Builders of machine tools and transfer lines need an AC servo motor that bolts straight to a machine face and turns a ball screw, pulley or gearbox input. It must hold torque at standstill and know its angle at switch-on, so that no axis has to be homed after a power cut. The amplifier, its protection and a back-up battery are in the machine's cabinet. The motor has no brake. It works in coolant spray, with no fan or water supply, and the driven side may hold oil. Machine face, shaft fittings and cable plugs already exist. We expect to sell 10,000 a year.

| Item | Target or limit |
|---|---|
| Continuous output | 2.9 kW: 18.6 N m at 1,500 rpm, in 40 °C air |
| Peak torque, top speed | 45 N m, 3,000 rpm |
| Supply | three-phase, 200 V; 23.8 A rated, 56 A peak |
| Position | absolute, 32,768 counts a turn; turns counted on battery |
| Drag ripple, current off | at most 2% of rated torque |
| Load at shaft tip | 1,470 N radial, 490 N axial |
| Bearing life | 12,000 h at that load and 1,500 rpm |
| Machine face | 180 mm square; spigot 114.3 +0/-0.025 mm, 3.2 mm high; four M12 on a 200 mm circle |
| Shaft end | 35 +0.01/0 mm, 76 mm usable, tip 79 mm from face; 10 x 8 mm key; M12 end thread |
| Cable connections | MIL-DTL-5015 box receptacles, 22-22 and 20-29, on top |
| Room | 230 mm behind the face; 155 mm above the axis; otherwise within the 180 mm square |
| Mass | at most 20 kg |
| Sealing | IP67, except at the shaft |
| Factory cost | at most €320 |

**Design reasoning**

**1. What the shaft and the supply ask**

Rated power is 18.6 N m x 157 rad/s = 2.92 kW. The worst bearing case is 1,470 N at the shaft tip. With bearing centres 23.5 and 142 mm behind the face, the front one carries 1,470 x 221 / 118.5 = 2,740 N and the rear one 1,270 N. At 3,000 rpm the winding's voltage is at least 18.6 x 314 / (1.73 x 23.8) = 142 V. Cold magnets and the stack length that peak torque needs raise it to an estimated 172 V, which still leaves the 200 V supply some margin.

**2. Torque without gears, inside 230 mm**

A 3:1 reducer would need only a 6.2 N m motor, but that motor would run at 9,000 rpm, and the gears add backlash. I drive the shaft directly.

The rotor carries neodymium magnets. Ferrite gives about a third of the flux, so the 70 mm stack would grow to about 210 mm and the motor to about 352 mm behind the face. With a 98.5 mm stator bore, rated torque needs a gap shear of 18.6 / (2π x 0.049² x 0.070) = 18 kPa, which is reasonable for a motor without a fan.

Peak torque sets the stack's length. With magnets at 100 °C, a 65 mm stack would give an estimated 43 N m at 56 A, 2 N m too little. At 70 mm it gives 43 x 70/65 = 46 N m. The extra 5 mm, with its share of rotor and frame, costs about 0.8 kg and lifts the voltage with cold magnets from 160 to 172 V.

**3. Short coil heads**

An overlapping winding has to cross 49 mm per pole at each end. I allow 30 mm for such a head. Twelve coils, each round one tooth, need 12 mm. The longer heads would add 36 mm and break the length limit.

Each coil has 34 turns of 1.6 mm wire. Two parallel branches per phase put 11.9 A in each wire, or 5.9 A/mm². Slot liners, wedges and phase separators are listed as plain PET film, class B; the aramid-faced film for class F isn't in the model yet. A four-layer board behind the coils makes the star connection, so the 24 wire ends are soldered in fixed holes and not joined to one another.

**4. Smooth turning by hand**

Twelve teeth and eight poles cog 24 times a turn, one period every 15°. I split the magnets into two rows set 7.5° apart, so that their pulls oppose. The magnets' 32 mm width and 42 mm crown radius deal with the next harmonic. Glass tape holds them, and 0.75 mm of air remains between tape and stator.

**5. One bearing locates, one floats**

- **Front:** a 6209 is clamped between the flange's shoulder and a steel retainer with four M5 screws. It takes axial load both ways.
- **Rear:** a 6206 slides in its seat under a wave washer of about 200 N, because the aluminium housing grows more than the steel shaft. An O-ring in the seat stops the outer ring from creeping round.
- **Life:** with a 33 kN rating and an equivalent load of 0.56 x 2.74 + 1.9 x 0.69 = 2.85 kN, spring preload included, the front bearing lasts (33/2.85)³ million turns, about 17,000 h. The rear one exceeds 30,000 h.
- **Shaft:** bending at the 35 mm shoulder is 1,470 N x 76 mm, giving 27 MPa nominal. Notches may raise that to 80 MPa, and the circlip groove's 18 MPa to 90; peak torque adds 5 MPa of shear. C45 endures about 200 MPa in rotation, so it is ample.

**6. A stator that stays put when hot**

A bare stack would save the frame, but water could creep between its sheets. The stack therefore sits in an aluminium frame. The frame is extruded, so the die forms its fins, up to about 17 mm deep, and its solid lugs for the M8 screws.

The cold fit grips by 0.05 to 0.09 mm on diameter. With the frame at 110 °C and the core at 120 °C it loses 164 x (23 x 90 - 12 x 100) x 10⁻⁶ = 0.14 mm, so friction alone would let go. Retaining compound carries the torque: 45 N m over the stack's surface is only 0.02 MPa. Two 6 mm dowels clock the stack.

**7. An angle sensor that ignores the motor's bearings**

One count at the disc's 24 mm track radius is 0.0046 mm. The rear bearing's seat alone has 0.02 mm of play, so a disc fixed to the motor shaft could wander by four counts. The encoder instead has its own pair of 6802 bearings, bonded under preload. Its hub sits on the shaft's 10 mm stub. A 0.38 mm stainless spring holds the base against turning but gives in other directions. The optical disc has 1,024 sine periods, each divided by 32, which makes 32,768 counts. A ring magnet and two battery-fed sensors are to count turns; the boards' electronics aren't drawn yet.

**8. Keeping coolant out and leads whole**

O-rings of 1.5 mm cord are squeezed to 1.15 mm at both frame joints and the cover. Gaskets under the pedestal and receptacles are squeezed 20%, and metal lands set that limit. The oil seal faces the driven machine and runs on a hardened track.

Power leads of 3.5 mm² drop through a rubber-lined slot to a keyed plug rated 30 A, 60 A peak. The earth lead ends on bare frame under the pedestal. The encoder harness has a service loop, so the cover can hang beside the motor while it is unplugged.

**9. Tools that 10,000 a year can carry**

The cost limit rules out milling housings from solid. A €50,000 die spread over five years adds €1 per motor.

**Making**

- Frame: 6063-T6 extrusion, sawn, bored, milled and tapped.
- Front flange: A356, gravity die cast, because its thick sections must stay sound at the seal and bearing.
- Rear bracket, encoder cover, pedestal, encoder base: A380 die castings, machined only at fits, seats and holes.
- Laminations: 140 sheets of 0.5 mm M400-50A from a progressive die, laser welded.
- Shaft: C45, turned, hardened at the seal and ground. Rotor core: S355, turned and milled. Disc hub: stainless 303, turned.
- Coils: enamelled copper wire, wound. Phase ring and encoder boards: FR4.
- Retainer, balance plates and tether: stamped; the retainer is then recessed and tapped. End insulators: moulded PBT-GF30.
- Films and flat gaskets: die cut. Pedestal gasket: moulded nitrile.
- Bought: bearings, seals, magnets, code disc, receptacles, plugs and fasteners.
- Gauge every spigot and shaft end, since customers' parts fit on them.

**Assembly**

1. Weld the stack; fit liners and end insulators; wind; add wedges, separators and phase ring; varnish.
2. Clean varnish and oil off the stack's outside and the frame's bore. Fit the dowels, heat the frame to 100 °C, wet the stack's outside with retaining compound and slide the stator in from the rear. Let the compound cure for its maker's full time before step 3.
3. Fit pedestal gasket, earth terminal, pedestal and power receptacle. Guide the plug home through the open rear.
4. Build the rotor with both bearings, retainer and flange, then guide it in from the front.
5. Fit the bracket with its O-rings, washer and shim, then the oil seal.
6. Slide on the bench-built encoder. Tighten its hub screw through the logic board's centre hole and the tether screws through the notches.
7. Plug in the harness, close the cover, test, and store the magnet angle. Stick on the rating plate and fit the key.

For service, the encoder comes out from the rear without disturbing the rotor. The oil seal is reached from the front. The bonded stator is not replaceable.

**Check against the brief**

- **Continuous output:** to be tested. Copper loss is about 137 W hot at 23.8 A. The PET film as listed limits the winding to 130 °C, which is the first thing the heat run must prove; 155 °C would also need hotter grades of FR4, PBT and power socket.
- **Holding at standstill:** missed at 18.6 N m. One phase can carry 23.8 x 1.41 = 33.6 A steadily, over the plug's 30 A. It needs a larger plug and socket, and that phase's doubled heat must be worked out.
- **Peak torque:** estimated at 50 N m at 56 A with cold magnets and 43 x 70/65 = 46 N m with magnets at 100 °C, against 45 asked. Only 1 N m is in hand, so peak torque must be measured hot.
- **Top speed, supply:** up to about 172 V at 3,000 rpm, estimated; to be tested under load.
- **Position:** the disc allows 1,024 x 32 = 32,768 counts, but this stays open until detector, divider and turn counter are chosen and drawn; accuracy to be tested.
- **Drag ripple:** estimated at 0.2 N m against 0.37 allowed; to be tested.
- **Shaft load and bearing life:** fatigue life met, about 17,000 h at the front bearing against 12,000 asked. Grease life in the hot housing isn't shown; it must be worked out from the maker's data before release.
- **Machine face, shaft end, connections:** met: spigot 114.275 to 114.3 mm, 3.2 mm high; M12 holes on 200 mm; shaft 35 to 35.01 mm, 76 mm usable; 22-22 and 20-29 receptacles.
- **Room:** met; 212.5 of 230 mm behind the face, 140 of 155 mm above the axis, 180 mm square.
- **Mass:** met, about 17 kg of 20 allowed (11.2 kg standing, 5.8 kg turning).
- **IP67:** to be tested; the shaft opening is excepted.
- **Cost:** not costed; quotes must be added up against €320 before tools are ordered. The extruded frame, die castings, stampings and phase ring serve it.
- **Weak spot:** the hot stator depends on its adhesive bond, which the growing frame pulls at with an estimated 2.6 MPa, far more than the torque does. Every motor's surfaces are therefore cleaned and its cure is timed, and the bond must be tested hot.

design.py (build123d, millimetres) builds the pieces and their assembly, and ends with product, the parts list, where each made piece names the folder of its shop programs. Its other words: bodies: what moves as one, the first standing still; joins: how the copies of a body hold; joints: a tree, each at 0 in the pose drawn; cables: drawn only; order: each copy with the way it comes from, and how far; show: about six seconds of the product at work; stands: false if it is held, hung or bolted down; mounted: what a wall, door or bench holds; in_place: wound, tied or threaded where it sits; carries: the load of its use; yearly: how many are made in a year; spec: the ratings, loads, sizes and flows of such a product; drives: what moves each axis; tools: tool points with their payload; tolerances: datums, sizes and fits that matter, by piece. Part 1 of 3:

FILE: design.py
"""Flange-mounted AC servo motor: 2.9 kW, 18.6 N m at 1500 rpm, 200 V, with a 15-bit absolute encoder.

The shaft lies along +x and the mounting face at x = 0; a "station" is a place along that axis.
Round pieces are built about their own z axis, with y upward.
"""
import functools
import math

from build123d import *


# ---------------------------------------------------------------- common
AXIS_HEIGHT = 90
STOCK, FLANGE_STOCK = 0.5, 1     # left on cast faces that are machined: pressure and gravity die castings
LEAD_IN, EDGE_BREAK = 0.5, 0.4
REGISTER_PLAY, PILOT_PLAY = 0.08, 0.05             # off the shaft
CLEARANCE = {3: 3.4, 4: 4.5, 5: 5.5, 8: 9}
PITCH = {3: 0.5, 4: 0.7, 5: 0.8, 8: 1.25, 12: 1.75}
CORD, GLAND_WIDTH, GLAND_DEPTH = 1.5, 2, 1.15      # O-rings and their grooves
GASKET, GASKET_GAP, LAND = 1.5, 1.2, 5.2           # under the receptacles: sheet, as squeezed, and the four lands that the screws clamp on
GASKET_OVER, GASKET_CORNER = 1, 0.8                # their corners stand out beyond the plates
BOARD = 1.6

# ---------------------------------------------------------------- front flange: the usual 180 mm servo face, 114.3 mm spigot, 200 mm bolt circle
FLANGE, FLANGE_THICK, FLANGE_CORNER, FLANGE_DRAFT = 180, 18, 26, 1.2
MOUNT_CIRCLE, MOUNT_HOLE = 200, 13.5               # for M12 bolts
SPIGOT, SPIGOT_HIGH, SPIGOT_INSIDE = 114.29, 3.2, 108
SPIGOT_BAND, SPIGOT_RUNOUT = (-0.015, 0.01), 0.04  # 114.3 +0/-0.025
RELIEF, RELIEF_DEEP = 152, 0.5
RIB_FACE, RECESS = 2.5, 76
SPIGOT_GROOVE, SPIGOT_GROOVE_DEEP = 1.4, 1.2       # between the spigot and the ribbed face
POCKET_IN, POCKET_OUT, POCKET_FLOOR, POCKET_RIB = 40.5, 50.5, -9, 6
TIE_AT = (-78.5, 47)                               # four M8 screws in a pinwheel
TIE_SINK, TIE_SINK_DEEP = 16.5, 11.5
RETAINER_CIRCLE, RETAINER_SINK, RETAINER_HEAD_AT = 94, 9.6, -3.5
REGISTER, REGISTER_LONG, REGISTER_INSIDE = 165, 6, 156     # into both ends of the frame
FRAME_PLAY, FRAME_BAND = 0.01, (0, 0.027)          # both are a transition fit (about j6) in the frame's H6: they set the rotor true to stator and mounting face
GLAND_AT = 1.8                                     # from a register's shoulder
SEAL, SEAL_WIDE, SEAL_FACE = 62, 7, -2             # lip seal 45 x 62 x 7
SEAL_STOP, CLIP_ROOM, CLIP_ROOM_AT = 57.5, 77, -11.5
FRONT_BEARING = (45, 85, 19, 57.6, 73, 11.9)       # 6209: bore, outside, width, inner ring, outer ring's bore, ball
FRONT_BEARING_AT = -14
RETAINER, RETAINER_RECESS = (74, 105, 6.35), (85.1, 1.6)   # its recess sits on the outer ring
RETAINER_AT = FRONT_BEARING_AT - FRONT_BEARING[2] + RETAINER_RECESS[1]
HUB_END = RETAINER_AT + 0.3                        # short of the retainer, so that this clamps the outer ring

# ---------------------------------------------------------------- frame
FRAME_LONG, FRAME_HALF, FRAME_ROUND, FRAME_SIDE = 127, 89.5, 87, 55
FRAME_END = -FLANGE_THICK - FRAME_LONG
FINS = (-53.7, -45, -37, -29, -21.5, -14, -7, 0, 7, 14, 21.5, 29)
FIN_THICK, LUG_FROM, ROOT_BLEND = 2.6, 36.5, 1
LUG_GROOVE, LUG_GROOVE_DEEP = 2.4, 1.6             # along each solid lug, in line with its screw
SERRATION, SERRATION_DEEP, SERRATION_WIDE = 1.4, 0.4, 1
TOP_GROOVE_AT, TOP_GROOVE, TOP_GROOVE_DEEP = 31.5, 3, 3.5
FRAME_BORE, STATOR_SEAT = 162.5, 164               # as extruded, and as bored
TIE_THREAD_DEEP, TIE_HOLE_DEEP = 19, 23.5
LEAD_SLOT, LEAD_SLOT_AT = (22, 17, 3.5), -131.5    # under the pedestal; the power plug passes through it
EARTH_AT, EARTH_ROOM = (-116.5, -8), 10.4          # the earth screw under the pedestal (station, across), and the room for its terminal
DOWEL, DOWEL_LONG, DOWELS_AT = 6, 10, (-113, -101)  # under the pedestal; they clock the stator
DOWEL_HOLE = DOWEL - 0.02
LABEL, LABEL_THICK, LABEL_AT = (36, 26), 0.2, -54.5

# ---------------------------------------------------------------- pedestal and receptacles (MIL-DTL-5015, MS3102 box mounting)
POWER_AT, POWER_TOP = -120, 140
SIGNAL_AT, SIGNAL_TOP = -190, 88
POWER_SHELL = dict(plate=41, holes=31.8, thread=34.9, mouth=30.5, barrel=31.75)     # size 22, 1 3/8-18 UNEF
SIGNAL_SHELL = dict(plate=38, holes=29.4, thread=31.8, mouth=27.5, barrel=28.6)     # size 20, 1 1/4-18 UNEF
SHELL_HIGH, SHELL_PLATE, SHELL_PITCH, SHELL_BARREL = 19, 2.4, 25.4 / 18, 8
POWER_PIN_PITCH, SIGNAL_PIN_CIRCLES = 10.4, (17.4, 8.8)    # inserts 22-22 and 20-29
CUP_END = -15                                      # solder cups, below a receptacle's plate
FOOT_GASKET, FOOT_GAP = 2.5, 2                     # under the pedestal: as moulded, and as squeezed
GROMMET_WALL, GROMMET_LONG = 1, 6.5                # its sleeve lines the lead slot
PEDESTAL_AT = FRAME_HALF + FOOT_GAP
PEDESTAL_HIGH = POWER_TOP - SHELL_HIGH - SHELL_PLATE - GASKET_GAP - PEDESTAL_AT
PEDESTAL_FOOT, PEDESTAL_SHIFT, PEDESTAL_KNEE, PEDESTAL_LIP = (57, 52), 4.5, 12.3, 2.3
PEDESTAL_BLEND = 4                                 # at the knee
PEDESTAL_WALL, PEDESTAL_HOLE = 3, 32.8             # the panel cut-out of shell size 22
PEDESTAL_PILOT, PEDESTAL_PILOT_DEEP = 6.5, 1.7     # four feet that locate it and limit the gasket's squeeze

# ---------------------------------------------------------------- rear bracket and encoder cover
BRACKET_THICK, BRACKET_LUG, BRACKET_PAD, BRACKET_FLOOR = 5, 8, 12, 8
PAD_WALL = 3.5
REAR_BEARING = (30, 62, 16, 40.3, 52, 9.5)         # 6206
REAR_BEARING_AT, REAR_PLAY = -134, 0.02            # its outer ring slides
REAR_HUB, REAR_HUB_END, SHAFT_HOLE = 72, -12, 30
CREEP_RING, CREEP_RING_AT = 61.5, -4               # an O-ring in its seat keeps the outer ring from creeping round
SHIM, WAVE_WASHER = (52, 61.5, 0.5), (51, 61, 0.6, 4)      # inside, outside, thickness, waves
COVER_AT, COVER_LONG, COVER_ROUND, COVER_WALL, COVER_DRAFT = FRAME_END - BRACKET_PAD, 55.5, 43, 2.4, 0.8
COVER_FLANGE, COVER_FLANGE_THICK, COVER_CORNER = 104, 7, 12
COVER_EAR, COVER_EAR_CORNER = 12, 3
COVER_SCREW_PITCH = (78, 108)
COVER_SEAT, COVER_COLLAR = 86, 2.8                 # the register, and the collar that keeps the wall round it
COVER_BOSS, COVER_BOSS_LEAN, COVER_BOSS_BLEND = 40.5, 5, 3
COVER_BOSS_TOP = SIGNAL_TOP - SHELL_HIGH - SHELL_PLATE - GASKET_GAP
RIB_PITCH, RIB_BLEND, RIB_END = 10.3, 1.2, 0.9     # degrees from rib to rib; radii at their roots and over their ends
SIDE_RIBS, SIDE_RIB_TIP, SIDE_RIB_THICK = range(-2, 3), 46.8, 3.8          # five fins a side, their tips in one plane
CORNER_RIBS, CORNER_RIB_HIGH, CORNER_RIB_ROUND = range(3, 6), 1.7, 2.4     # three low beads above and below them

# ---------------------------------------------------------------- stator: 12 tooth coils
SLOTS, SHEET, SHEETS = 12, 0.5, 140
STACK = SHEETS * SHEET
STACK_FRONT = -49
STACK_REAR = STACK_FRONT - STACK
STATOR_OUTSIDE = STATOR_SEAT + 0.09                # shrunk and bonded: the grip centres the stack, the bond keeps the hot frame on it
STATOR_BORE, STATOR_KEYWAY, STATOR_KEYWAY_AT = 98.5, DOWEL + 0.05, 79
TOOTH, TOOTH_ANGLE, TOOTH_ROOT = 14, -2.6, 71.75   # the teeth are turned so that the power socket lies between two coil ends
SHOE_BACK, SLOT_FLOOR, SLOT_CORNER = 51.6, 73.2, 1
SLOT_MOUTH = 4                                     # this lane for the 3 mm winding needle stays open between the coils, down to the floor
WELD_GROOVES, WELD_GROOVE = 6, 4
LINER, LINER_PROUD, WEDGE = 0.35, 2.6, (76, 11.6, 0.5)     # the wedge laps the liner's lips by 3.6 mm
SEPARATOR_LONG, SEPARATOR_CORNER = 92, 0.8         # it reaches past both coil heads
SADDLE, SADDLE_CORNER, SHOE_LIP = 4, 1.5, 9.5
INSULATOR_HIGH, INSULATOR_WALL, INSULATOR_OUTSIDE = 12, 2.4, 157
PEG, PEG_CIRCLE = 1.8, 151
WIRE, ENAMEL, WIRE_PITCH, WIRE_BEND = 1.6, 0.04, 1.75, 2.4
WIRE_ROOT = TOOTH_ROOT - 1.25                      # the turn at the tooth's root
WIRE_LAYERS = (range(10, -1, -1), range(1, 10), range(8, -1, -1), range(1, 6))     # 34 turns, by their places from the root
RING_OUTSIDE, RING_INSIDE, RING_CHORD = 158, 100, 43       # phase ring; a chord inside the coils carries the pins of its socket
RING_AT = STACK_REAR - INSULATOR_HIGH
POWER_PITCH, POWER_PLUG, POWER_PLUG_AT = 5.5, (16, 4.8, 10), 55    # the plug's width, thickness and depth in the socket; the socket's floor
RING_PINS = [(k * POWER_PITCH, RING_CHORD + 3.5) for k in (-1, 0, 1)]      # U, V, W

# ---------------------------------------------------------------- rotor: 8 poles
SHAFT, SHAFT_TIP, SHAFT_USABLE, SHAFT_BLEND = 35, 79, 76, 1.2
SHAFT_BAND = (0, 0.01)                             # the shaft end of the 180 mm servo face, for the user's coupling or pulley
KEY, KEYWAY_DEEP, KEY_AT, KEY_ANGLE = (60, 10, 8), 5, 44, -30
END_THREAD, END_THREAD_DEEP, END_HOLE_DEEP = 12, 25, 32
KEYWAY = KEY[1] - 0.03                             # P9
CLIP, CLIP_GROOVE, CLIP_GROOVE_WIDE = 1.75, 42.5, 1.85             # DIN 471 for 45 mm
COLLAR, CORE_SEAT, CORE_GRIP, REAR_SHOULDER = 55, 48, 0.06, 38
BEARING_GRIP = 0.015                               # k5
STUB, STUB_END = 10, -175
HUB_PIN, HUB_PIN_LONG, HUB_PIN_AT = 3, 12, -157    # it stands out on one side of the stub and clocks the encoder
POLES, CORE_ROUND, CORE_FLATS = 8, 90, 84
MAGNET_WIDE, MAGNET_CROWN, MAGNET_ROUND, BAND = 32, 42, 96, 0.5    # this width and crown radius cancel the cogging of 48 periods a turn
ROW, ROW_STEP = STACK / 2, 7.5                     # two rows of magnets, half a period apart, cancel that of 24
MAGNET_PLAY = 0.3                                  # along the axis, between a balance plate and the other row; glue fills it
BALANCE, BALANCE_THICK = 94, 3.04
SEAL_TRACK = (-11, 1)                              # induction hardened

# ---------------------------------------------------------------- encoder; heights count rearward from the bracket's pad
# It runs in its own two bearings on the shaft's stub, and a flat spring, the tether, keeps it from turning.
ENCODER_ROOM = 79                                  # inside the bracket's register
TETHER, TETHER_AT, TETHER_ANGLE = 0.38, 4, -75
TETHER_FRAME, TETHER_HOLE, TETHER_FOOT = 46, 28, 7
LEG, LEG_AT, LEG_ROOT = 1.6, 28.5, 15
LEG_ENDS = (19, 14, 15, 14)                        # feet on bracket and base in turn; unlike, so that the encoder fits one way only
BASE, BASE_AT, BASE_FLOOR, BASE_BOSS, NOTCH = 76, 5.5, 8.5, 30, 8  # the notches let a driver reach the tether's screws
ENCODER_BEARING, BOND = (15, 24, 5, 17.8, 21.2, 2.38), 0.02        # 6802, and the play of its bonded seats
ENCODER_BEARINGS_AT = (5.8, 12)
SNAP_RING, SNAP_GROOVE_WIDE = (21.2, 24.7, 1.2), 1.3       # SB 24, between the outer rings
HUB_CLIP, HUB_CLIP_GROOVE, HUB_CLIP_WIDE, HUB_CLIP_AT = 1, 14.3, 1.1, 3.6      # DIN 471 for 15 mm
HUB_WASHER = (15.3, 19, 0.25, 3)
POST, POST_CIRCLE, POST_HIGH = 7, 68, 22.5
POST_ANGLES = (30, 150, 280)                       # uneven, so that the boards fit one way only
SHROUD_INSIDE, SHROUD_WALL, SHROUD_HIGH = 59, 3, 17
TRACK, TOWER, TOWER_HIGH, LED_SEAT, LED = 24, (12, 14), 18, 12, (8, 6)
DISC, DISC_BORE, DISC_THICK, DISC_AT = 56, 18, 1, 19.5             # 1.1 under the sensor
DISC_PLAY = 0.2                                    # room to centre the disc before its glue is cured
HUB_FROM, HUB_COLLAR, HUB_COLLAR_AT, HUB_TO = -2, 30, 18, 26
HUB_SLOT, HUB_SLOT_DEEP = HUB_PIN + 0.1, 3.8
TURN_MAGNET = (14, 20, 3)
ENCODER_BOARD, SENSOR_HOLE, LOGIC_HOLE, SPACER = 77, 23, 11, 8
LOGIC_AT = POST_HIGH + BOARD + SPACER
HEADER_AT, HEADER_ROWS, HARNESS_AT, LED_PLUG_AT = (-27, 0), 7, (0, 24), (34.5, -3)


def lean(depth, degrees):
    """How far a drafted wall leans over its depth."""
    return depth * math.tan(math.radians(degrees))


def polar(radius, degrees):
    return radius * math.cos(math.radians(degrees)), radius * math.sin(math.radians(degrees))


def turned_by(point, degrees):
    c, s = polar(1, degrees)
    return point[0] * c - point[1] * s, point[0] * s + point[1] * c


def on_circle(diameter, count, start=0):
    return [polar(diameter / 2, start + 360 * k / count) for k in range(count)]


def on_square(side):
    return [(x * side / 2, y * side / 2) for x, y in ((1, 1), (-1, 1), (-1, -1), (1, -1))]


TIES = [turned_by(TIE_AT, 90 * k) for k in range(4)]
REAR_TIES = [(-x, y) for x, y in TIES]
MOUNTS = on_circle(MOUNT_CIRCLE, 4, 45)
COVER_SCREWS = [(x * COVER_SCREW_PITCH[0], y * COVER_SCREW_PITCH[1]) for x, y in on_square(1)]
RETAINER_SCREWS = on_circle(RETAINER_CIRCLE, 4, 45)
FEET = [turned_by((-end, LEG_AT), TETHER_ANGLE + 90 * k) for k, end in enumerate(LEG_ENDS)]
BRACKET_FEET, BASE_FEET = FEET[::2], FEET[1::2]
POSTS = [polar(POST_CIRCLE / 2, angle) for angle in POST_ANGLES]
PEGS = on_circle(PEG_CIRCLE, 3, 45)
RING_PEGS = [turned_by(peg, TOOTH_ANGLE) for peg in PEGS]
# seen from the mating side, the pins' letters run clockwise from the shell's key, which lies toward +y
POWER_PINS = dict(zip("ADCB", on_square(POWER_PIN_PITCH)))
SIGNAL_PINS = {letter: polar(circle / 2, 90 - 360 * k / len(letters))
               for circle, letters in zip(SIGNAL_PIN_CIRCLES, ("ABCDEFGHJKLM", "NPRST")) for k, letter in enumerate(letters)}
SLOT_ANGLE = 360 / SLOTS
TOOTH_ANGLES = [TOOTH_ANGLE + k * SLOT_ANGLE for k in range(SLOTS)]
SLOT_ANGLES = [angle + SLOT_ANGLE / 2 for angle in TOOTH_ANGLES]


def outward(point, length):
    """The middle of a radial slot that runs so far outward from a point."""
    return Pos(point) * Rot(0, 0, math.degrees(math.atan2(point[1], point[0]))) * Pos(length / 2, 0)


def half_section(points):
    """A closed outline of (radius, z) or (radius, z, fillet) points, to be revolved about z."""
    with BuildSketch(Plane.XZ) as section:
        Polygon(*[point[:2] for point in points], align=None)
        for r, z, radius in [point for point in points if len(point) == 3]:
            fillet(section.vertices().sort_by_distance((r, z, 0))[0], radius)
    return section.sketch


def tapped_hole(size, thread, deep):
    """Half section of a blind tapped hole that runs down from z = 0."""
    core = (size - PITCH[size]) / 2
    return half_section([(0, 0), (size / 2, 0), (size / 2, -thread), (core, -thread), (core, -deep), (0, -deep - lean(core, 31))])


@functools.cache
def tap(size, thread, deep):
    with BuildPart() as hole:
        revolve(tapped_hole(size, thread, deep), Axis.Z)
    return hole.part


def register_path(diameter, shoulder, way, play=FRAME_PLAY):
    """A register with its O-ring groove, from the shoulder to the chamfered end; way is +1 or -1 along z."""
    r, floor = (diameter - play) / 2, diameter / 2 - GLAND_DEPTH
    steps = [(r, 0), (r, GLAND_AT), (floor, GLAND_AT), (floor, GLAND_AT + GLAND_WIDTH), (r, GLAND_AT + GLAND_WIDTH),
             (r, REGISTER_LONG - 1), (r - LEAD_IN, REGISTER_LONG)]
    return [(x, shoulder + way * z) for x, z in steps]


# ================================================================ housing
FLANGE_SEAT = [(FRONT_BEARING[1] / 2 + LEAD_IN, HUB_END), (FRONT_BEARING[1] / 2, HUB_END + LEAD_IN),
               (FRONT_BEARING[1] / 2, FRONT_BEARING_AT), (CLIP_ROOM / 2 - 1, FRONT_BEARING_AT)]
FLANGE_SEAL_SEAT = [(SEAL / 2 + LEAD_IN, 0), (SEAL / 2, -1), (SEAL / 2, SEAL_FACE - SEAL_WIDE), (SEAL_STOP / 2 - 1, SEAL_FACE - SEAL_WIDE)]
FLANGE_SPIGOT = [(SPIGOT / 2, 0), (SPIGOT / 2, SPIGOT_HIGH - LEAD_IN), (SPIGOT / 2 - LEAD_IN, SPIGOT_HIGH), (SPIGOT_INSIDE / 2 - 1, SPIGOT_HIGH)]


@functools.cache
def flange_casting():
    stock, web, step = FLANGE_STOCK, -10, -16      # web and step of the hollow back
    back, hub_end, seal_floor = -FLANGE_THICK - stock, HUB_END - stock, SEAL_FACE - SEAL_WIDE + stock
    ring_end, seat, low = back - REGISTER_LONG, FRONT_BEARING[1] / 2, (Align.CENTER, Align.CENTER, Align.MIN)
    groove_floor = RIB_FACE - SPIGOT_GROOVE_DEEP
    with BuildPart() as casting:
        with BuildSketch(Plane.XY.offset(back)):
            RectangleRounded(FLANGE, FLANGE, FLANGE_CORNER)
        extrude(amount=stock - back, taper=FLANGE_DRAFT)
        # relief round the spigot, the spigot and the ribbed face inside it
        revolve(half_section([(0, -RELIEF_DEEP), (RELIEF / 2, -RELIEF_DEEP), (RELIEF / 2 + 0.2, 2), (0, 2)]), Axis.Z, mode=Mode.SUBTRACT)
        revolve(half_section([(0, -1), (SPIGOT / 2 + 1.4, -1), (SPIGOT / 2 + 1.1, SPIGOT_HIGH + stock), (SPIGOT_INSIDE / 2 + 0.2, SPIGOT_HIGH + stock),
                              (SPIGOT_INSIDE / 2, groove_floor), (SPIGOT_INSIDE / 2 - SPIGOT_GROOVE + 0.3, groove_floor),
                              (SPIGOT_INSIDE / 2 - SPIGOT_GROOVE, RIB_FACE), (0, RIB_FACE)]), Axis.Z)
        # register and bearing hub, with the ribbed hollow between them
        revolve(half_section([(REGISTER_INSIDE / 2 - 1, back), (REGISTER / 2 + 1.4, back), (REGISTER / 2 + 1.1, ring_end), (REGISTER_INSIDE / 2 - 1, ring_end)]), Axis.Z)
        revolve(half_section([(0, back), (56, back), (56, hub_end), (0, hub_end)]), Axis.Z)
        revolve(half_section([(REGISTER_INSIDE / 2 + 0.45, hub_end), (REGISTER_INSIDE / 2 - 0.7, web, 3), (61, web, 4), (53.5, step, 4), (52.5, hub_end)]), Axis.Z, mode=Mode.SUBTRACT)
        with BuildSketch(Plane.XY.offset(web)):
            with PolarLocations(64.5, 8):
                Rectangle(31, 6)
        extrude(amount=ring_end + 2.5 - web, taper=3)
        # recess, seal seat and bearing seat
        revolve(half_section([(0, RIB_FACE), (RECESS / 2, RIB_FACE), (RECESS / 2 - 0.3, 0), (SEAL / 2 - 1.1, 0), (SEAL / 2 - 1.6, seal_floor), (SEAL_STOP / 2 + 0.2, seal_floor),
                              (SEAL_STOP / 2, CLIP_ROOM_AT), (CLIP_ROOM / 2 - 1, CLIP_ROOM_AT), (CLIP_ROOM / 2, FRONT_BEARING_AT - stock),
                              (seat - 1.8, FRONT_BEARING_AT - stock), (seat - 1.1, hub_end), (0, hub_end)]), Axis.Z, mode=Mode.SUBTRACT)
        # eight pockets between four ribs and four screw bosses
        with BuildSketch(Plane.XY.offset(RIB_FACE)) as pockets:
            Circle(POCKET_OUT)
            Circle(POCKET_IN, mode=Mode.SUBTRACT)
            with PolarLocations(RETAINER_CIRCLE / 2, 4):
                Rectangle(20, POCKET_RIB, mode=Mode.SUBTRACT)
            with PolarLocations(RETAINER_CIRCLE / 2, 4, 45):
                Rectangle(20, RETAINER_SINK + 4.4, mode=Mode.SUBTRACT)
            fillet(pockets.vertices(), 2.5)
        extrude(amount=POCKET_FLOOR - RIB_FACE, taper=4, mode=Mode.SUBTRACT)
        fillet(casting.edges(Select.LAST).group_by(Axis.Z)[0], 1.5)
        with Locations(*[(x, y, back) for x, y in MOUNTS]):
            Cone(MOUNT_HOLE / 2 - 2, MOUNT_HOLE / 2 - 1.1, stock - back, align=low, mode=Mode.SUBTRACT)
    return casting.part


def make_front_flange():
    with BuildPart() as flange:
        add(flange_casting())
        revolve(half_section([(FLANGE, 0), *FLANGE_SPIGOT, (FLANGE_SPIGOT[-1][0], 5), (FLANGE, 5)]), Axis.Z, mode=Mode.SUBTRACT)
        revolve(half_section([(0, 0), *FLANGE_SEAL_SEAT, (0, FLANGE_SEAL_SEAT[-1][1])]), Axis.Z, mode=Mode.SUBTRACT)
        ring_end = -FLANGE_THICK - REGISTER_LONG
        revolve(half_section([(FLANGE, -FLANGE_THICK), *register_path(REGISTER, -FLANGE_THICK, -1), (60, ring_end), (60, HUB_END), *FLANGE_SEAT,
                              (0, FRONT_BEARING_AT), (0, -40), (FLANGE, -40)]), Axis.Z, mode=Mode.SUBTRACT)
        for places, diameter in ((MOUNTS, MOUNT_HOLE), (TIES, CLEARANCE[8]), (RETAINER_SCREWS, CLEARANCE[5])):
            with Locations(*places):
                Cylinder(diameter / 2, 80, mode=Mode.SUBTRACT)
        for places, diameter, floor in ((TIES, TIE_SINK, -TIE_SINK_DEEP), (RETAINER_SCREWS, RETAINER_SINK, RETAINER_HEAD_AT)):
            with Locations(*[(x, y, floor) for x, y in places]):
                Cylinder(diameter / 2, FLANGE_THICK, align=(Align.CENTER, Align.CENTER, Align.MIN), mode=Mode.SUBTRACT)
        # the rim and the mouths that a hand meets are broken
        levels = flange.faces().filter_by(Plane.XY)
        front, back, ribbed = [levels.filter_by_position(Axis.Z, z - 0.1, z + 0.1).sort_by(SortBy.AREA)[-1] for z in (0, -FLANGE_THICK, RIB_FACE)]
        circles = [edge for face in (front, back, ribbed) for wire in face.inner_wires() for edge in wire.edges().filter_by(GeomType.CIRCLE)]
        mouths = [edge for edge in circles if round(2 * edge.radius, 1) in (MOUNT_HOLE, TIE_SINK, RETAINER_SINK)]
        chamfer([*front.outer_wire().edges(), *back.outer_wire().edges(), *mouths], EDGE_BREAK)
    return flange.part


def serrations(start, end):
    """Places of the fine grooves along a straight face, evenly about its middle."""
    count = int((math.dist(start, end) - SERRATION_WIDE) // SERRATION) + 1
    heading = math.degrees(math.atan2(end[1] - start[1], end[0] - start[0]))
    middle = Pos((start[0] + end[0]) / 2, (start[1] + end[1]) / 2) * Rot(0, 0, heading)
    return [middle * Pos((k - (count - 1) / 2) * SERRATION, 0) for k in range(count)]


@functools.cache
def frame_section():
    """The extruded profile: a tube with three finned sides and a flat top."""
    root = math.sqrt(FRAME_ROUND ** 2 - FRAME_SIDE ** 2)
    with BuildSketch() as side:
        with Locations((-(FRAME_HALF + 60) / 2, 0)):
            RectangleRounded(FRAME_HALF - 60, 2 * FRAME_SIDE, 0.8)
        edges = [*FINS, LUG_FROM + FIN_THICK / 2]
        for low, high in zip(edges, edges[1:]):
            middle, gap = (low + high) / 2, high - low - FIN_THICK
            floor = math.sqrt(FRAME_ROUND ** 2 - max(abs(middle) - 1.5, 0) ** 2) + 0.1
            with Locations((-floor - 20, middle)):
                RectangleRounded(40, gap, 1.4, mode=Mode.SUBTRACT)
        fillet([v for v in side.vertices() if abs(v.X + FRAME_HALF) < 1e-6 and abs(v.Y) < FRAME_SIDE - 1], 0.8)
        with Locations((-FRAME_HALF, TIE_AT[1])):
            SlotOverall(2 * LUG_GROOVE_DEEP, LUG_GROOVE, mode=Mode.SUBTRACT)
    with BuildSketch() as section:
        Circle(FRAME_ROUND)
        for angle in (0, 90, 180):
            add(side.sketch, rotation=angle)
        with Locations((0, (FRAME_HALF + 60) / 2)):
            RectangleRounded(2 * FRAME_SIDE, FRAME_HALF - 60, 0.8)
        fillet([v for v in section.vertices() if math.dist(sorted((abs(v.X), abs(v.Y))), (FRAME_SIDE, root)) < 0.01], ROOT_BLEND)
        with GridLocations(2 * TOP_GROOVE_AT, 0, 2, 1):
            with Locations((0, FRAME_HALF)):
                SlotOverall(2 * TOP_GROOVE_DEEP, TOP_GROOVE, rotation=90, mode=Mode.SUBTRACT)
        grooves = []
        for angle in (0, 90, 180):
            for a, b in (((-FRAME_HALF, LUG_FROM + 1), (-FRAME_HALF, TIE_AT[1] - LUG_GROOVE / 2 - 0.2)), ((-FRAME_HALF, TIE_AT[1] + LUG_GROOVE / 2 + 0.2), (-FRAME_HALF, FRAME_SIDE - 1)),
                         ((-FRAME_HALF + 1, FRAME_SIDE), (-root - 1, FRAME_SIDE))):
                grooves += serrations(turned_by(a, angle), turned_by(b, angle))
        for x in (-1, 1):
            grooves += serrations((x * FRAME_SIDE, root + 1), (x * FRAME_SIDE, FRAME_HALF - 1))
            grooves += serrations((x * (TOP_GROOVE_AT + 2.5), FRAME_HALF), (x * (FRAME_SIDE - 1), FRAME_HALF))
        grooves += [Rot(0, 0, 45 + 90 * corner + k * math.degrees(SERRATION / FRAME_ROUND)) * Pos(FRAME_ROUND, 0) * Rot(0, 0, 90) for corner in range(4) for k in range(-5, 6)]
        with Locations(*grooves):
            Polygon((-SERRATION_WIDE / 2 - 0.02, 0), (0, -SERRATION_DEEP), (SERRATION_WIDE / 2 + 0.02, 0), (0, SERRATION_DEEP), align=None, mode=Mode.SUBTRACT)
        Circle(FRAME_BORE / 2, mode=Mode.SUBTRACT)
    return section.sketch


FRAME_SEAT_END = STACK_FRONT + FLANGE_THICK
FRAME_REAR_BORE = [(REGISTER / 2 + LEAD_IN, -FRAME_LONG), (REGISTER / 2, 1 - FRAME_LONG), (REGISTER / 2, REGISTER_LONG + 0.5 - FRAME_LONG),
                   (STATOR_SEAT / 2, REGISTER_LONG + 2 - FRAME_LONG), (STATOR_SEAT / 2, FRAME_SEAT_END), (FRAME_BORE / 2 - 0.5, FRAME_SEAT_END)]
FRAME_FRONT_BORE = [(REGISTER / 2 + LEAD_IN, 0), (REGISTER / 2, -1), (REGISTER / 2, -REGISTER_LONG - 0.5), (FRAME_BORE / 2 - 0.5, -REGISTER_LONG - 2.25)]
PEDESTAL_SCREWS = [(x, POWER_AT + FLANGE_THICK + z) for x, z in on_square(POWER_SHELL["holes"])]
EARTH_SCREW = (EARTH_AT[1], EARTH_AT[0] + FLANGE_THICK)


def make_frame():
    with BuildPart() as frame:
        extrude(frame_section(), amount=FRAME_LONG, dir=(0, 0, -1))
        for bore in (FRAME_FRONT_BORE, FRAME_REAR_BORE):
            revolve(half_section([(0, bore[0][1]), *bore, (0, bore[-1][1])]), Axis.Z, mode=Mode.SUBTRACT)
        with Locations(*TIES, *[Pos(x, y, -FRAME_LONG) * Rot(180, 0, 0) for x, y in TIES]):
            add(tap(8, TIE_THREAD_DEEP, TIE_HOLE_DEEP), mode=Mode.SUBTRACT)
        top = Plane.XZ.offset(-FRAME_HALF)
        with BuildSketch(top):
            with Locations((0, LEAD_SLOT_AT + FLANGE_THICK)):
                RectangleRounded(*LEAD_SLOT)
            with Locations(*[(0, station + FLANGE_THICK) for station in DOWELS_AT]):
                Circle(DOWEL_HOLE / 2)
            with Locations(*PEDESTAL_SCREWS):
                Circle(3 / 2)
            with Locations(EARTH_SCREW):
                Circle(4 / 2)
        extrude(amount=14, mode=Mode.SUBTRACT)
        with BuildSketch(top):
            with Locations(*PEDESTAL_SCREWS):
                Circle(PEDESTAL_PILOT / 2)
        extrude(amount=PEDESTAL_PILOT_DEEP, mode=Mode.SUBTRACT)
    return frame.part


def cover_flange(more=0):
    """The square foot of the encoder cover, with an ear for each screw."""
    with BuildSketch(mode=Mode.PRIVATE) as outline:
        RectangleRounded(COVER_FLANGE + 2 * more, COVER_FLANGE + 2 * more, COVER_CORNER + more)
        with GridLocations(COVER_SCREW_PITCH[0], 0, 2, 1):
            RectangleRounded(COVER_EAR + 2 * more, COVER_SCREW_PITCH[1] + COVER_EAR + 2 * more, COVER_EAR_CORNER + more)
        fillet([v for v in outline.vertices() if abs(abs(abs(v.X) - COVER_SCREW_PITCH[0] / 2) - COVER_EAR / 2 - more) < 0.01 and abs(v.Y) < COVER_SCREW_PITCH[1] / 2], COVER_EAR_CORNER - more)
    return outline.sketch


def with_tab(foot, more):
    """An outline on the bracket's pad, with the tab under the cover's boss."""
    with BuildSketch(mode=Mode.PRIVATE) as outline:
        add(foot)
        with Locations((0, COVER_BOSS_TOP - 15)):
            RectangleRounded(COVER_BOSS + 2 * more, 30 + 2 * more, 2.5)
        fillet([v for v in outline.vertices() if abs(v.Y - COVER_FLANGE / 2 - more) < 0.01 and abs(v.X) < COVER_BOSS / 2 + 1], 2 - min(more, 0))
    return outline.sketch


BRACKET_SEAT = [((REAR_BEARING[1] + REAR_PLAY) / 2 + LEAD_IN, REAR_HUB_END), ((REAR_BEARING[1] + REAR_PLAY) / 2, REAR_HUB_END + LEAD_IN),
                ((REAR_BEARING[1] + REAR_PLAY) / 2, BRACKET_FLOOR), (SHAFT_HOLE / 2 - 1, BRACKET_FLOOR)]
BRACKET_MOUTH = [(ENCODER_ROOM / 2 + LEAD_IN, BRACKET_PAD + REGISTER_LONG), (ENCODER_ROOM / 2 - 0.5, BRACKET_PAD + REGISTER_LONG - 1)]
CREEP_GROOVE = (REAR_BEARING[1] + REAR_PLAY) / 2 + GLAND_DEPTH
M3_HOLE, M4_HOLE, FOOT_HOLE = (7.5, 9.5), (10.5, 12.5), (6, 7)     # thread and drill depth of the small blind holes
TETHER_SEAT = TETHER_FOOT + 2                      # spot face


@functools.cache
def bracket_casting():
    face, pad, floor = -STOCK, BRACKET_PAD + STOCK, BRACKET_FLOOR - STOCK
    ring_end, hub_end, seat = face - REGISTER_LONG, REAR_HUB_END - STOCK, REAR_BEARING[1] / 2
    high = (Align.CENTER, Align.CENTER, Align.MAX)
    with BuildPart() as casting:
        with BuildSketch(Plane.XY.offset(face)):
            Circle(FRAME_ROUND)
            RectangleRounded(2 * FRAME_HALF, 2 * FRAME_SIDE, 2)
            RectangleRounded(2 * FRAME_SIDE, 2 * FRAME_HALF, 2)
        extrude(amount=BRACKET_THICK - face, taper=2.2)
        with BuildSketch(Plane.XY.offset(BRACKET_THICK)):
            for k in range(4):
                with Locations(Rot(0, 0, 90 * k) * Pos(FRAME_HALF - 10.6, FRAME_SIDE - 9.6)):
                    RectangleRounded(20, 18, 2)
        extrude(amount=BRACKET_LUG - BRACKET_THICK, taper=3)
        with BuildSketch(Plane.XY.offset(BRACKET_THICK)):
            add(with_tab(cover_flange(0.3), 0.3))
        extrude(amount=pad - BRACKET_THICK, taper=2)
        fillet(casting.edges(Select.LAST).group_by(Axis.Z)[0], 1)
        # registers for the frame and for the cover
        revolve(half_section([(REGISTER_INSIDE / 2, face), (REGISTER / 2 + 0.55, face), (REGISTER / 2 + 0.3, ring_end), (REGISTER_INSIDE / 2 + 0.45, ring_end)]), Axis.Z)
        revolve(half_section([(0, pad), (COVER_SEAT / 2 + 0.55, pad), (COVER_SEAT / 2 + 0.3, pad + REGISTER_LONG), (0, pad + REGISTER_LONG)]), Axis.Z)
        revolve(half_section([(0, BRACKET_PAD), (ENCODER_ROOM / 2 - 0.7, BRACKET_PAD), (ENCODER_ROOM / 2 - 0.25, pad + REGISTER_LONG), (0, pad + REGISTER_LONG)]), Axis.Z, mode=Mode.SUBTRACT)
        with BuildSketch(Plane.XY.offset(BRACKET_PAD)):    # two lugs for the encoder's tether
            with Locations(*[outward(foot, 8) for foot in BRACKET_FEET]):
                SlotCenterToCenter(8, TETHER_FOOT + 0.4)
            Circle(ENCODER_ROOM / 2 + 1, mode=Mode.INTERSECT)
        extrude(amount=TETHER_AT + STOCK, taper=3)
        # hollow under the pad, with hub, ribs and bosses
        with BuildSketch(Plane.XY.offset(face)):
            add(with_tab(RectangleRounded(COVER_FLANGE - 2 * PAD_WALL, COVER_FLANGE - 2 * PAD_WALL, COVER_CORNER - PAD_WALL, mode=Mode.PRIVATE), -PAD_WALL))
        extrude(amount=BRACKET_FLOOR - face, taper=4, mode=Mode.SUBTRACT)
        fillet(casting.edges(Select.LAST).group_by(Axis.Z)[-1], 1)
        revolve(half_section([(0, BRACKET_FLOOR), (REAR_HUB / 2 + 1.7, BRACKET_FLOOR), (REAR_HUB / 2 + 0.5, BRACKET_FLOOR - 1.2), (REAR_HUB / 2 - 0.3, hub_end), (0, hub_end)]), Axis.Z)
        with BuildSketch(Plane.XY.offset(BRACKET_FLOOR)):
            with PolarLocations(42, 3, 180, 270):
                Rectangle(16, 4)
        extrude(amount=-13, taper=2.5)
        with BuildSketch(Plane.XY.offset(1)):
            with PolarLocations(63, 3, 180, 270):
                Rectangle(33, 3.4)
        extrude(amount=-5, taper=3)
        with Locations(*[(x, y, face) for x, y in COVER_SCREWS]):
            Cone(3.4, 3.8, 2.5, align=high)
        revolve(half_section([(0, hub_end), (seat - 0.25, hub_end), (seat - 0.8, floor), (SHAFT_HOLE / 2 + 0.35, floor), (SHAFT_HOLE / 2, pad), (0, pad)]), Axis.Z, mode=Mode.SUBTRACT)
        with Locations(*[(x, y, BRACKET_LUG) for x, y in REAR_TIES]):
            Cone(3.75, 4.2, BRACKET_LUG - face, align=high, mode=Mode.SUBTRACT)
        with Locations(*[(x, y, pad) for x, y in COVER_SCREWS]):
            Cone(1.15, 1.6, 7.5, align=high, mode=Mode.SUBTRACT)
    return casting.part


def make_rear_bracket():
    with BuildPart() as bracket:
        add(bracket_casting())
        revolve(half_section([(FLANGE, 0), *register_path(REGISTER, 0, -1), (60, -REGISTER_LONG), (60, REAR_HUB_END), *BRACKET_SEAT,
                              (0, BRACKET_FLOOR), (0, -20), (FLANGE, -20)]), Axis.Z, mode=Mode.SUBTRACT)
        revolve(half_section([(FLANGE, BRACKET_PAD), *register_path(COVER_SEAT, BRACKET_PAD, 1, REGISTER_PLAY), *BRACKET_MOUTH,
                              (BRACKET_MOUTH[-1][0], 25), (FLANGE, 25)]), Axis.Z, mode=Mode.SUBTRACT)
        with BuildSketch(Plane.XY.offset(CREEP_RING_AT)):
            Circle(CREEP_GROOVE)
        extrude(amount=GLAND_WIDTH, mode=Mode.SUBTRACT)
        with Locations(*REAR_TIES):
            Cylinder(CLEARANCE[8] / 2, 30, mode=Mode.SUBTRACT)
        with Locations(*[(x, y, BRACKET_PAD) for x, y in COVER_SCREWS]):
            add(tap(4, *M4_HOLE), mode=Mode.SUBTRACT)
        with Locations(*[(x, y, BRACKET_PAD + TETHER_AT) for x, y in BRACKET_FEET]):
            Cylinder(TETHER_SEAT / 2, 1, align=(Align.CENTER, Align.CENTER, Align.MIN), mode=Mode.SUBTRACT)
            add(tap(3, *FOOT_HOLE), mode=Mode.SUBTRACT)
    return bracket.part


COVER_BORE = [(COVER_SEAT / 2 + LEAD_IN, 0), (COVER_SEAT / 2, 1), (COVER_SEAT / 2, REGISTER_LONG + 0.5), (COVER_SEAT / 2 - 3, REGISTER_LONG + 3.5)]
SIGNAL_FACE = Plane((0, COVER_BOSS_TOP, COVER_AT - SIGNAL_AT), x_dir=(1, 0, 0), z_dir=(0, 1, 0))


def lands(shell):
    """What a receptacle's plate is screwed down on; its gasket lies round them."""
    with BuildPart(mode=Mode.PRIVATE) as pads:
        with Locations(*on_square(shell["holes"])):
            Cone(LAND / 2, LAND / 2 - 0.1, GASKET_GAP, align=(Align.CENTER, Align.CENTER, Align.MIN))
    return pads.part


def boss_window():
    """The opening under the encoder receptacle: a square that leaves four corners for the screws."""
    with BuildSketch(mode=Mode.PRIVATE) as window:
        Rectangle(SIGNAL_SHELL["holes"] + 1.6, SIGNAL_SHELL["holes"] + 1.6)
        with Locations(*on_square(SIGNAL_SHELL["holes"] + 7.6)):
            RectangleRounded(14, 14, 2.4, mode=Mode.SUBTRACT)
        fillet([v for v in window.vertices() if max(abs(v.X), abs(v.Y)) > SIGNAL_SHELL["holes"] / 2], 1.5)
    return window.sketch


@functools.cache
def cover_room():
    """What the main core of the die forms."""
    inside, deep = COVER_ROUND - COVER_WALL, COVER_LONG - COVER_WALL
    with BuildPart() as room:
        revolve(half_section([(0, -STOCK), (inside, -STOCK), (inside - lean(deep, 1.4), deep), (0, deep)]), Axis.Z)
        fillet(room.edges().sort_by(Axis.Z)[-1], 1.5)
    return room.part


@functools.cache
def cover_slide_core():
    """What the slide forms: the opening down through the boss."""
    with BuildPart() as core:
        with BuildSketch(SIGNAL_FACE):
            add(boss_window())
        extrude(amount=-32, taper=1.7)
        add(cover_room(), mode=Mode.SUBTRACT)
    return core.part


def cover_section():
    """The ribbed wall and the boss at the joint face."""
    with BuildSketch(mode=Mode.PRIVATE) as section:
        Circle(COVER_ROUND)
        for side in (0, 180):
            for k in SIDE_RIBS:
                crest = (SIDE_RIB_TIP - SIDE_RIB_THICK / 2) / math.cos(math.radians(k * RIB_PITCH))
                with Locations(Rot(0, 0, side + k * RIB_PITCH) * Pos(crest / 2 + 10, 0)):
                    SlotCenterToCenter(crest - 20, SIDE_RIB_THICK)
            with Locations(*[polar(COVER_ROUND + CORNER_RIB_HIGH - CORNER_RIB_ROUND, side + way * k * RIB_PITCH) for way in (-1, 1) for k in CORNER_RIBS]):
                Circle(CORNER_RIB_ROUND)
        Rectangle(COVER_BOSS, COVER_BOSS_TOP + 10, align=(Align.CENTER, Align.MIN))
        roots = lambda: [v for v in section.vertices() if abs(math.hypot(v.X, v.Y) - COVER_ROUND) < 1e-4]
        fillet([v for v in roots() if abs(v.X) > COVER_BOSS / 2 + 2], RIB_BLEND)
        fillet([v for v in roots() if abs(v.X) < COVER_BOSS / 2 + 2 and v.Y > 0], COVER_BOSS_BLEND)
        fillet(section.vertices().group_by(Axis.Y)[-1], 3)
    return section.sketch


@functools.cache
def cover_casting():
    face = Plane.XY.offset(-STOCK)
    with BuildPart() as casting:
        with BuildSketch(face):
            add(cover_section())
        extrude(amount=COVER_LONG + STOCK, taper=COVER_DRAFT)
        with BuildSketch(Plane.YZ):                # the boss's back leans in
            Polygon((COVER_ROUND, COVER_LONG), (COVER_BOSS_TOP + 12, COVER_LONG - lean(COVER_BOSS_TOP + 12 - COVER_ROUND, COVER_BOSS_LEAN)), (COVER_BOSS_TOP + 12, COVER_LONG), align=None)
        extrude(amount=COVER_BOSS, both=True, mode=Mode.SUBTRACT)
        fillet([edge for edge in casting.edges() if edge.center().Z > COVER_LONG - 4 and abs(edge.center().Y - COVER_ROUND) > 0.01], RIB_END)
        revolve(half_section([(0, 0), (COVER_ROUND + COVER_COLLAR, 0), (COVER_ROUND + COVER_COLLAR, COVER_FLANGE_THICK), (COVER_ROUND - 1, COVER_FLANGE_THICK + 2 * COVER_COLLAR),
                              (0, COVER_FLANGE_THICK + 2 * COVER_COLLAR)]), Axis.Z)
        with BuildSketch(face):
            add(cover_flange())
        extrude(amount=COVER_FLANGE_THICK + STOCK, taper=2)
        split(bisect_by=SIGNAL_FACE, keep=Keep.BOTTOM)
        with Locations(SIGNAL_FACE.location):
            add(lands(SIGNAL_SHELL))
        add(cover_room(), mode=Mode.SUBTRACT)
        add(cover_slide_core(), mode=Mode.SUBTRACT)
        with BuildSketch(face) as foot:            # the boss's foot is cored, outside the collar
            with Locations((0, COVER_BOSS_TOP - 18.5)):
                Rectangle(COVER_BOSS - 6, 30)
            Circle(COVER_ROUND + COVER_COLLAR, mode=Mode.SUBTRACT)
            fillet(foot.vertices(), 2)
        extrude(amount=15, taper=2.7, mode=Mode.SUBTRACT)
    return casting.part


def make_encoder_cover():
    with BuildPart() as cover:
        add(cover_casting())
        revolve(half_section([(COVER_FLANGE, 0), *COVER_BORE, (0, COVER_BORE[-1][1]), (0, -2), (COVER_FLANGE, -2)]), Axis.Z, mode=Mode.SUBTRACT)
        with Locations(*COVER_SCREWS):
            Cylinder(CLEARANCE[4] / 2, 20, mode=Mode.SUBTRACT)
        with Locations(*[SIGNAL_FACE.location * Pos(x, y, GASKET_GAP) for x, y in on_square(SIGNAL_SHELL["holes"])]):
            add(tap(3, *M3_HOLE), mode=Mode.SUBTRACT)
    return cover.part

@functools.cache
def pedestal_casting():
    (long, wide), top, wall = PEDESTAL_FOOT, POWER_SHELL["plate"], PEDESTAL_WALL
    # rows: height, centre, length, width, corner
    outside = [(PEDESTAL_LIP, PEDESTAL_SHIFT, long - 1.4, wide - 1.4, 2.8), (PEDESTAL_KNEE, PEDESTAL_SHIFT, long - 2.2, wide - 2.2, 2.8), (PEDESTAL_HIGH, 0, top, top, 2.8)]
    inside = [(0, PEDESTAL_SHIFT, long - 2 * wall - 1, wide - 2 * wall - 1, 2), (PEDESTAL_KNEE - 1, PEDESTAL_SHIFT, long - 2 * wall - 2.4, wide - 2 * wall - 2.4, 2),
              (PEDESTAL_HIGH - wall, 0.7, top - 4, top - 4.6, 2)]
    with BuildPart() as room:
        for z, x, length, width, corner in inside:
            with BuildSketch(Plane.XY.offset(z)):
                with Locations((x, 0)):
                    RectangleRounded(length, width, corner)
        loft(ruled=True)
        fillet(room.edges().group_by(Axis.Z)[-1], 1)
        with BuildSketch(Plane.XY.offset(PEDESTAL_HIGH)):          # columns round the screws
            for x, y in on_square(POWER_SHELL["holes"]):
                with Locations((x - 6, y) if x < 0 else (x, y + math.copysign(6, y))):
                    RectangleRounded(20.4, 8.4, 4, rotation=90 * (x > 0))
        extrude(amount=-PEDESTAL_HIGH, taper=1.8, mode=Mode.SUBTRACT)
    with BuildPart() as casting:
        for z, x, length, width, corner in outside:
            with BuildSketch(Plane.XY.offset(z)):
                with Locations((x, 0)):
                    RectangleRounded(length, width, corner)
        loft(ruled=True)
        fillet(casting.edges().filter_by(Plane.XY).group_by(Axis.Z)[1], PEDESTAL_BLEND)
        with BuildSketch():
            with Locations((PEDESTAL_SHIFT, 0)):
                RectangleRounded(long, wide, 3.4)
        extrude(amount=PEDESTAL_LIP, taper=2.5)
        add(room.part, mode=Mode.SUBTRACT)
        with Locations((0, 0, PEDESTAL_HIGH)):
            Cone(PEDESTAL_HOLE / 2 + 0.3, PEDESTAL_HOLE / 2, wall, align=(Align.CENTER, Align.CENTER, Align.MAX), mode=Mode.SUBTRACT)
        with Locations(*on_square(POWER_SHELL["holes"])):
            Cone(PEDESTAL_PILOT / 2 - 0.3, PEDESTAL_PILOT / 2 - 0.1, FOOT_GAP + PEDESTAL_PILOT_DEEP, align=(Align.CENTER, Align.CENTER, Align.MAX))
        with Locations((0, 0, PEDESTAL_HIGH)):
            add(lands(POWER_SHELL))
    return casting.part


def make_pedestal():
    with BuildPart() as pedestal:
        add(pedestal_casting())
        with Locations(*on_square(POWER_SHELL["holes"])):
            Cylinder(CLEARANCE[3] / 2, 3 * PEDESTAL_HIGH, mode=Mode.SUBTRACT)
    return pedestal.part


def grommet_outline(less):
    across, along, corner = LEAD_SLOT
    with BuildSketch(mode=Mode.PRIVATE) as outline:
        with Locations((LEAD_SLOT_AT - POWER_AT, 0)):
            RectangleRounded(along - 2 * less, across - 2 * less, corner - less)
    return outline.sketch


def make_pedestal_gasket():
    """A mat under the pedestal, with a window for the earth terminal and a sleeve that keeps the leads off the frame's edges."""
    with BuildPart() as gasket:
        with BuildSketch():
            with Locations((PEDESTAL_SHIFT, 0)):
                RectangleRounded(*PEDESTAL_FOOT, 3.4)
            with Locations(*on_square(POWER_SHELL["holes"])):
                Circle(PEDESTAL_PILOT / 2 - 0.1, mode=Mode.SUBTRACT)
            with Locations((EARTH_AT[0] - POWER_AT, EARTH_AT[1])):
                Circle(EARTH_ROOM / 2, mode=Mode.SUBTRACT)
                with Locations((12.5, 2.5)):
                    RectangleRounded(25, 11, 2, mode=Mode.SUBTRACT)
        extrude(amount=FOOT_GASKET, taper=1)
        with BuildSketch(Plane.XY.offset(FOOT_GASKET)):
            add(grommet_outline(0.05))
        extrude(amount=-FOOT_GASKET - GROMMET_LONG, taper=0.5)
        with BuildSketch(Plane.XY.offset(FOOT_GASKET)):
            add(grommet_outline(GROMMET_WALL))
        extrude(amount=-FOOT_GASKET - GROMMET_LONG, taper=0.5, mode=Mode.SUBTRACT)
    return gasket.part


def receptacle_gasket(shell):
    with BuildPart() as gasket:
        with BuildSketch():
            RectangleRounded(shell["plate"] + GASKET_OVER, shell["plate"] + GASKET_OVER, GASKET_CORNER)
            Circle(shell["barrel"] / 2 + 0.3, mode=Mode.SUBTRACT)
            with Locations(*on_square(shell["holes"])):
                Circle(LAND / 2 + 0.1, mode=Mode.SUBTRACT)
        extrude(amount=GASKET)
    return gasket.part


def make_power_gasket():
    return receptacle_gasket(POWER_SHELL)


def make_signal_gasket():
    return receptacle_gasket(SIGNAL_SHELL)


def make_rating_plate():
    with BuildPart() as plate:
        with BuildSketch():
            RectangleRounded(*LABEL, 1)
        extrude(amount=LABEL_THICK)
    return plate.part


RETAINER_SEAT = [(RETAINER_RECESS[0] / 2 + 0.3, 0), (RETAINER_RECESS[0] / 2, 0.3), (RETAINER_RECESS[0] / 2, RETAINER_RECESS[1]), (RETAINER[0] / 2 - 1, RETAINER_RECESS[1])]


def make_bearing_retainer():
    with BuildPart() as retainer:
        with BuildSketch():
            Circle(RETAINER[1] / 2)
            Circle(RETAINER[0] / 2, mode=Mode.SUBTRACT)
            with Locations(*RETAINER_SCREWS):
                Circle(5 / 2, mode=Mode.SUBTRACT)
        extrude(amount=RETAINER[2])
        revolve(half_section([(0, 0), *RETAINER_SEAT, (0, RETAINER_RECESS[1])]), Axis.Z, mode=Mode.SUBTRACT)
    return retainer.part


# ================================================================ stator
def slot_corners(inset=0):
    """Corners of a slot that lies along +x, on its +y side: at the shoe, at the tooth's root and on the floor."""
    half = SLOT_ANGLE / 2
    flank, shoe, root, floor = TOOTH / 2 + inset, SHOE_BACK + inset, TOOTH_ROOT - inset, SLOT_FLOOR - inset
    cos, sin = polar(1, half)
    return [(shoe, (shoe * sin - flank) / cos), turned_by((root, -flank), half), (floor, (root - floor * cos) / sin)]


def both_sides(points):
    """An outline from its +y side."""
    return [*points, *[(x, -y, *more) for x, y, *more in reversed(points)]]


def slot_outline():
    """One slot with its mouth, as (x, y, corner radius)."""
    return both_sides([(STATOR_BORE / 2 - 1, SLOT_MOUTH / 2, 0), (SHOE_BACK, SLOT_MOUTH / 2, 0.4), *[(*corner, SLOT_CORNER) for corner in slot_corners()]])


def slot_sketch():
    outline = slot_outline()
    with BuildSketch(mode=Mode.PRIVATE) as slot:
        Polygon(*[(x, y) for x, y, _ in reversed(outline)], align=None)
        for x, y, radius in outline:
            if radius:
                fillet(slot.vertices().sort_by_distance((x, y, 0))[0], radius)
    return slot.sketch


def make_stator_lamination():
    with BuildPart() as lamination:
        with BuildSketch():
            Circle(STATOR_OUTSIDE / 2)
            Circle(STATOR_BORE / 2, mode=Mode.SUBTRACT)
            with PolarLocations(0, SLOTS, SLOT_ANGLES[0]):
                add(slot_sketch(), mode=Mode.SUBTRACT)
            with PolarLocations(STATOR_OUTSIDE / 2, WELD_GROOVES, TOOTH_ANGLE):
                Circle(WELD_GROOVE / 2, mode=Mode.SUBTRACT)
            with Locations((0, STATOR_KEYWAY_AT + 3)):
                RectangleRounded(STATOR_KEYWAY, 6, 0.4, mode=Mode.SUBTRACT)
        extrude(amount=SHEET)
    return lamination.part


def liner_path(inset):
    """The line of a slot liner, inset from the slot's wall; its lips turn in under the pole shoes."""
    return both_sides([(SHOE_BACK + inset, SLOT_MOUTH / 2 + 0.2), *slot_corners(inset)])


def separator_path(inset):
    """The line of a phase separator: a channel that fills the needle's lane, from the wedge to the floor."""
    side = SLOT_MOUTH / 2 - inset
    return both_sides([(SLOT_FLOOR - LINER, -side), (SHOE_BACK + LINER + WEDGE[2] + inset, -side)])


def folded_film(path, corner, long):
    with BuildPart() as film:
        with BuildSketch():
            with BuildLine():
                FilletPolyline(*path(0), radius=corner)
                FilletPolyline(*path(LINER), radius=corner - LINER)
                for end in (0, -1):
                    Line(path(0)[end], path(LINER)[end])
            make_face()
        extrude(amount=long / 2, both=True)
    return film.part


def make_slot_liner():
    return folded_film(liner_path, SLOT_CORNER, STACK + 2 * LINER_PROUD)


def make_phase_separator():
    return folded_film(separator_path, SEPARATOR_CORNER, SEPARATOR_LONG)


def make_slot_wedge():
    with BuildPart() as wedge:
        with BuildSketch():
            RectangleRounded(*WEDGE[:2], 1)
        extrude(amount=WEDGE[2])
    return wedge.part


def make_end_insulator():
    corner = 1 / math.cos(math.radians(SLOT_ANGLE / 2))
    lip_in, lip_out = STATOR_BORE / 2 + 0.5, SHOE_BACK + 0.4
    with BuildPart() as insulator:
        with BuildSketch():
            Circle(INSULATOR_OUTSIDE / 2)
            RegularPolygon((TOOTH_ROOT + 0.5) * corner, SLOTS, rotation=SLOT_ANGLE / 2, mode=Mode.SUBTRACT)
        extrude(amount=2, taper=1)
        with BuildSketch():                        # wall behind the coils, which carries the phase ring
            RegularPolygon((TOOTH_ROOT + 0.1 + INSULATOR_WALL) * corner, SLOTS, rotation=SLOT_ANGLE / 2)
            RegularPolygon((TOOTH_ROOT + 0.1) * corner, SLOTS, rotation=SLOT_ANGLE / 2, mode=Mode.SUBTRACT)
        extrude(amount=INSULATOR_HIGH, taper=0.6)
        with BuildSketch():                        # lips on the pole shoes, with flats for the liners
            Circle(lip_out)
            RegularPolygon(SHOE_BACK * corner, SLOTS, mode=Mode.INTERSECT)
            Circle(lip_in, mode=Mode.SUBTRACT)
            with PolarLocations(lip_in, SLOTS, SLOT_ANGLE / 2):
                Rectangle(8, SLOT_MOUTH + 1, mode=Mode.SUBTRACT)
        extrude(amount=SHOE_LIP, taper=0.6)
        for k in range(SLOTS):                     # a rounded saddle on each tooth
            with BuildSketch(Plane(Rot(0, 0, k * SLOT_ANGLE) * Plane.YZ.offset(lip_in + 0.5).location)) as saddle:
                Trapezoid(TOOTH, SADDLE, 89, align=(Align.CENTER, Align.MIN))
                fillet(saddle.vertices().group_by(Axis.Y)[-1], SADDLE_CORNER)
            extrude(amount=TOOTH_ROOT + 0.5 - lip_in)
        with BuildSketch():                        # each cored from below
            with PolarLocations((lip_out + TOOTH_ROOT) / 2, SLOTS):
                RectangleRounded(TOOTH_ROOT - lip_out, TOOTH - 4, 1)
        extrude(amount=SADDLE - 2, taper=2, mode=Mode.SUBTRACT)
        with Locations(*[(x, y, INSULATOR_HIGH) for x, y in PEGS]):
            Cone(PEG / 2, PEG / 2 - 0.1, 2.5, align=(Align.CENTER, Align.CENTER, Align.MIN))
    return insulator.part


def coil_path():
    """The corners of one tooth coil's wire as (point, bend radius), from its start to its end.

    The tooth lies along +x. The wire steps along it at the +z end, where both leads stand, and rises to the next layer at the -z end."""
    flank = lambda layer: TOOTH / 2 + LINER + (layer + 0.5) * WIRE_PITCH
    corner = lambda place, y, end, layer: ((WIRE_ROOT - place * WIRE_PITCH, y, end * (STACK / 2 + SADDLE + (layer + 0.5) * WIRE_PITCH)), WIRE_BEND + layer * WIRE_PITCH)
    turns = [(place, layer) for layer, places in enumerate(WIRE_LAYERS) for place in places]
    path = []
    for (place, layer), (_, onward) in zip(turns, [*turns[1:], turns[-1]]):
        path += [corner(place, -flank(layer), 1, layer), corner(place, -flank(layer), -1, layer), corner(place, flank(onward), -1, layer), corner(place, flank(onward), 1, onward)]
    tip = STACK / 2 + INSULATOR_HIGH + BOARD + 1.2
    return [((*path[0][0][:2], tip), 0), *path[1:-1], ((*path[-1][0][:2], tip), 0)]


def make_coil():
    corners = coil_path()
    path = corners[:1]
    for ((x0, y0, z), radius), ((x1, y1, _), _) in zip(corners[1::2], corners[2::2]):
        if x0 == x1:
            path += [((x0, y0, z), radius), ((x1, y1, z), radius)]
        else:                                      # each corner takes half of the step
            quarter, run = (x1 - x0) / 4, radius + 0.15
            path += [((x0, y0, z - run), 1), ((x0 + quarter, y0, z), radius), ((x0 + 2 * quarter, y0 - run, z), 1),
                     ((x1 - 2 * quarter, y1 + run, z), 1), ((x1 - quarter, y1, z), radius), ((x1, y1, z - run), 1)]
    path.append(corners[-1])
    with BuildPart() as coil:
        with BuildLine():
            FilletPolyline(*[point for point, _ in path], radius=[radius for _, radius in path[1:-1]])
        with BuildSketch(Plane(path[0][0], z_dir=(0, 0, -1))):
            Circle(WIRE / 2 + ENAMEL)
        sweep(clean=False)
    return coil.part


COIL_ENDS = [[turned_by(coil_path()[end][0], angle) for end in (0, -1)] for angle in TOOTH_ANGLES]
RING_WIRE_HOLE, RING_PIN_HOLE, RING_PEG_HOLE = 1.9, 2, 2.2


def make_phase_ring():
    with BuildSketch() as opening:
        Circle(RING_INSIDE / 2)
        split(bisect_by=Plane.XZ.offset(-RING_CHORD))
        fillet(opening.vertices().group_by(Axis.Y)[-1], 5)
    with BuildPart() as ring:
        with BuildSketch():
            Circle(RING_OUTSIDE / 2)
            add(opening.sketch, mode=Mode.SUBTRACT)
            for places, diameter in (([p for ends in COIL_ENDS for p in ends], RING_WIRE_HOLE), (RING_PINS, RING_PIN_HOLE), (RING_PEGS, RING_PEG_HOLE)):
                with Locations(*places):
                    Circle(diameter / 2, mode=Mode.SUBTRACT)
        extrude(amount=BOARD)
    return ring.part
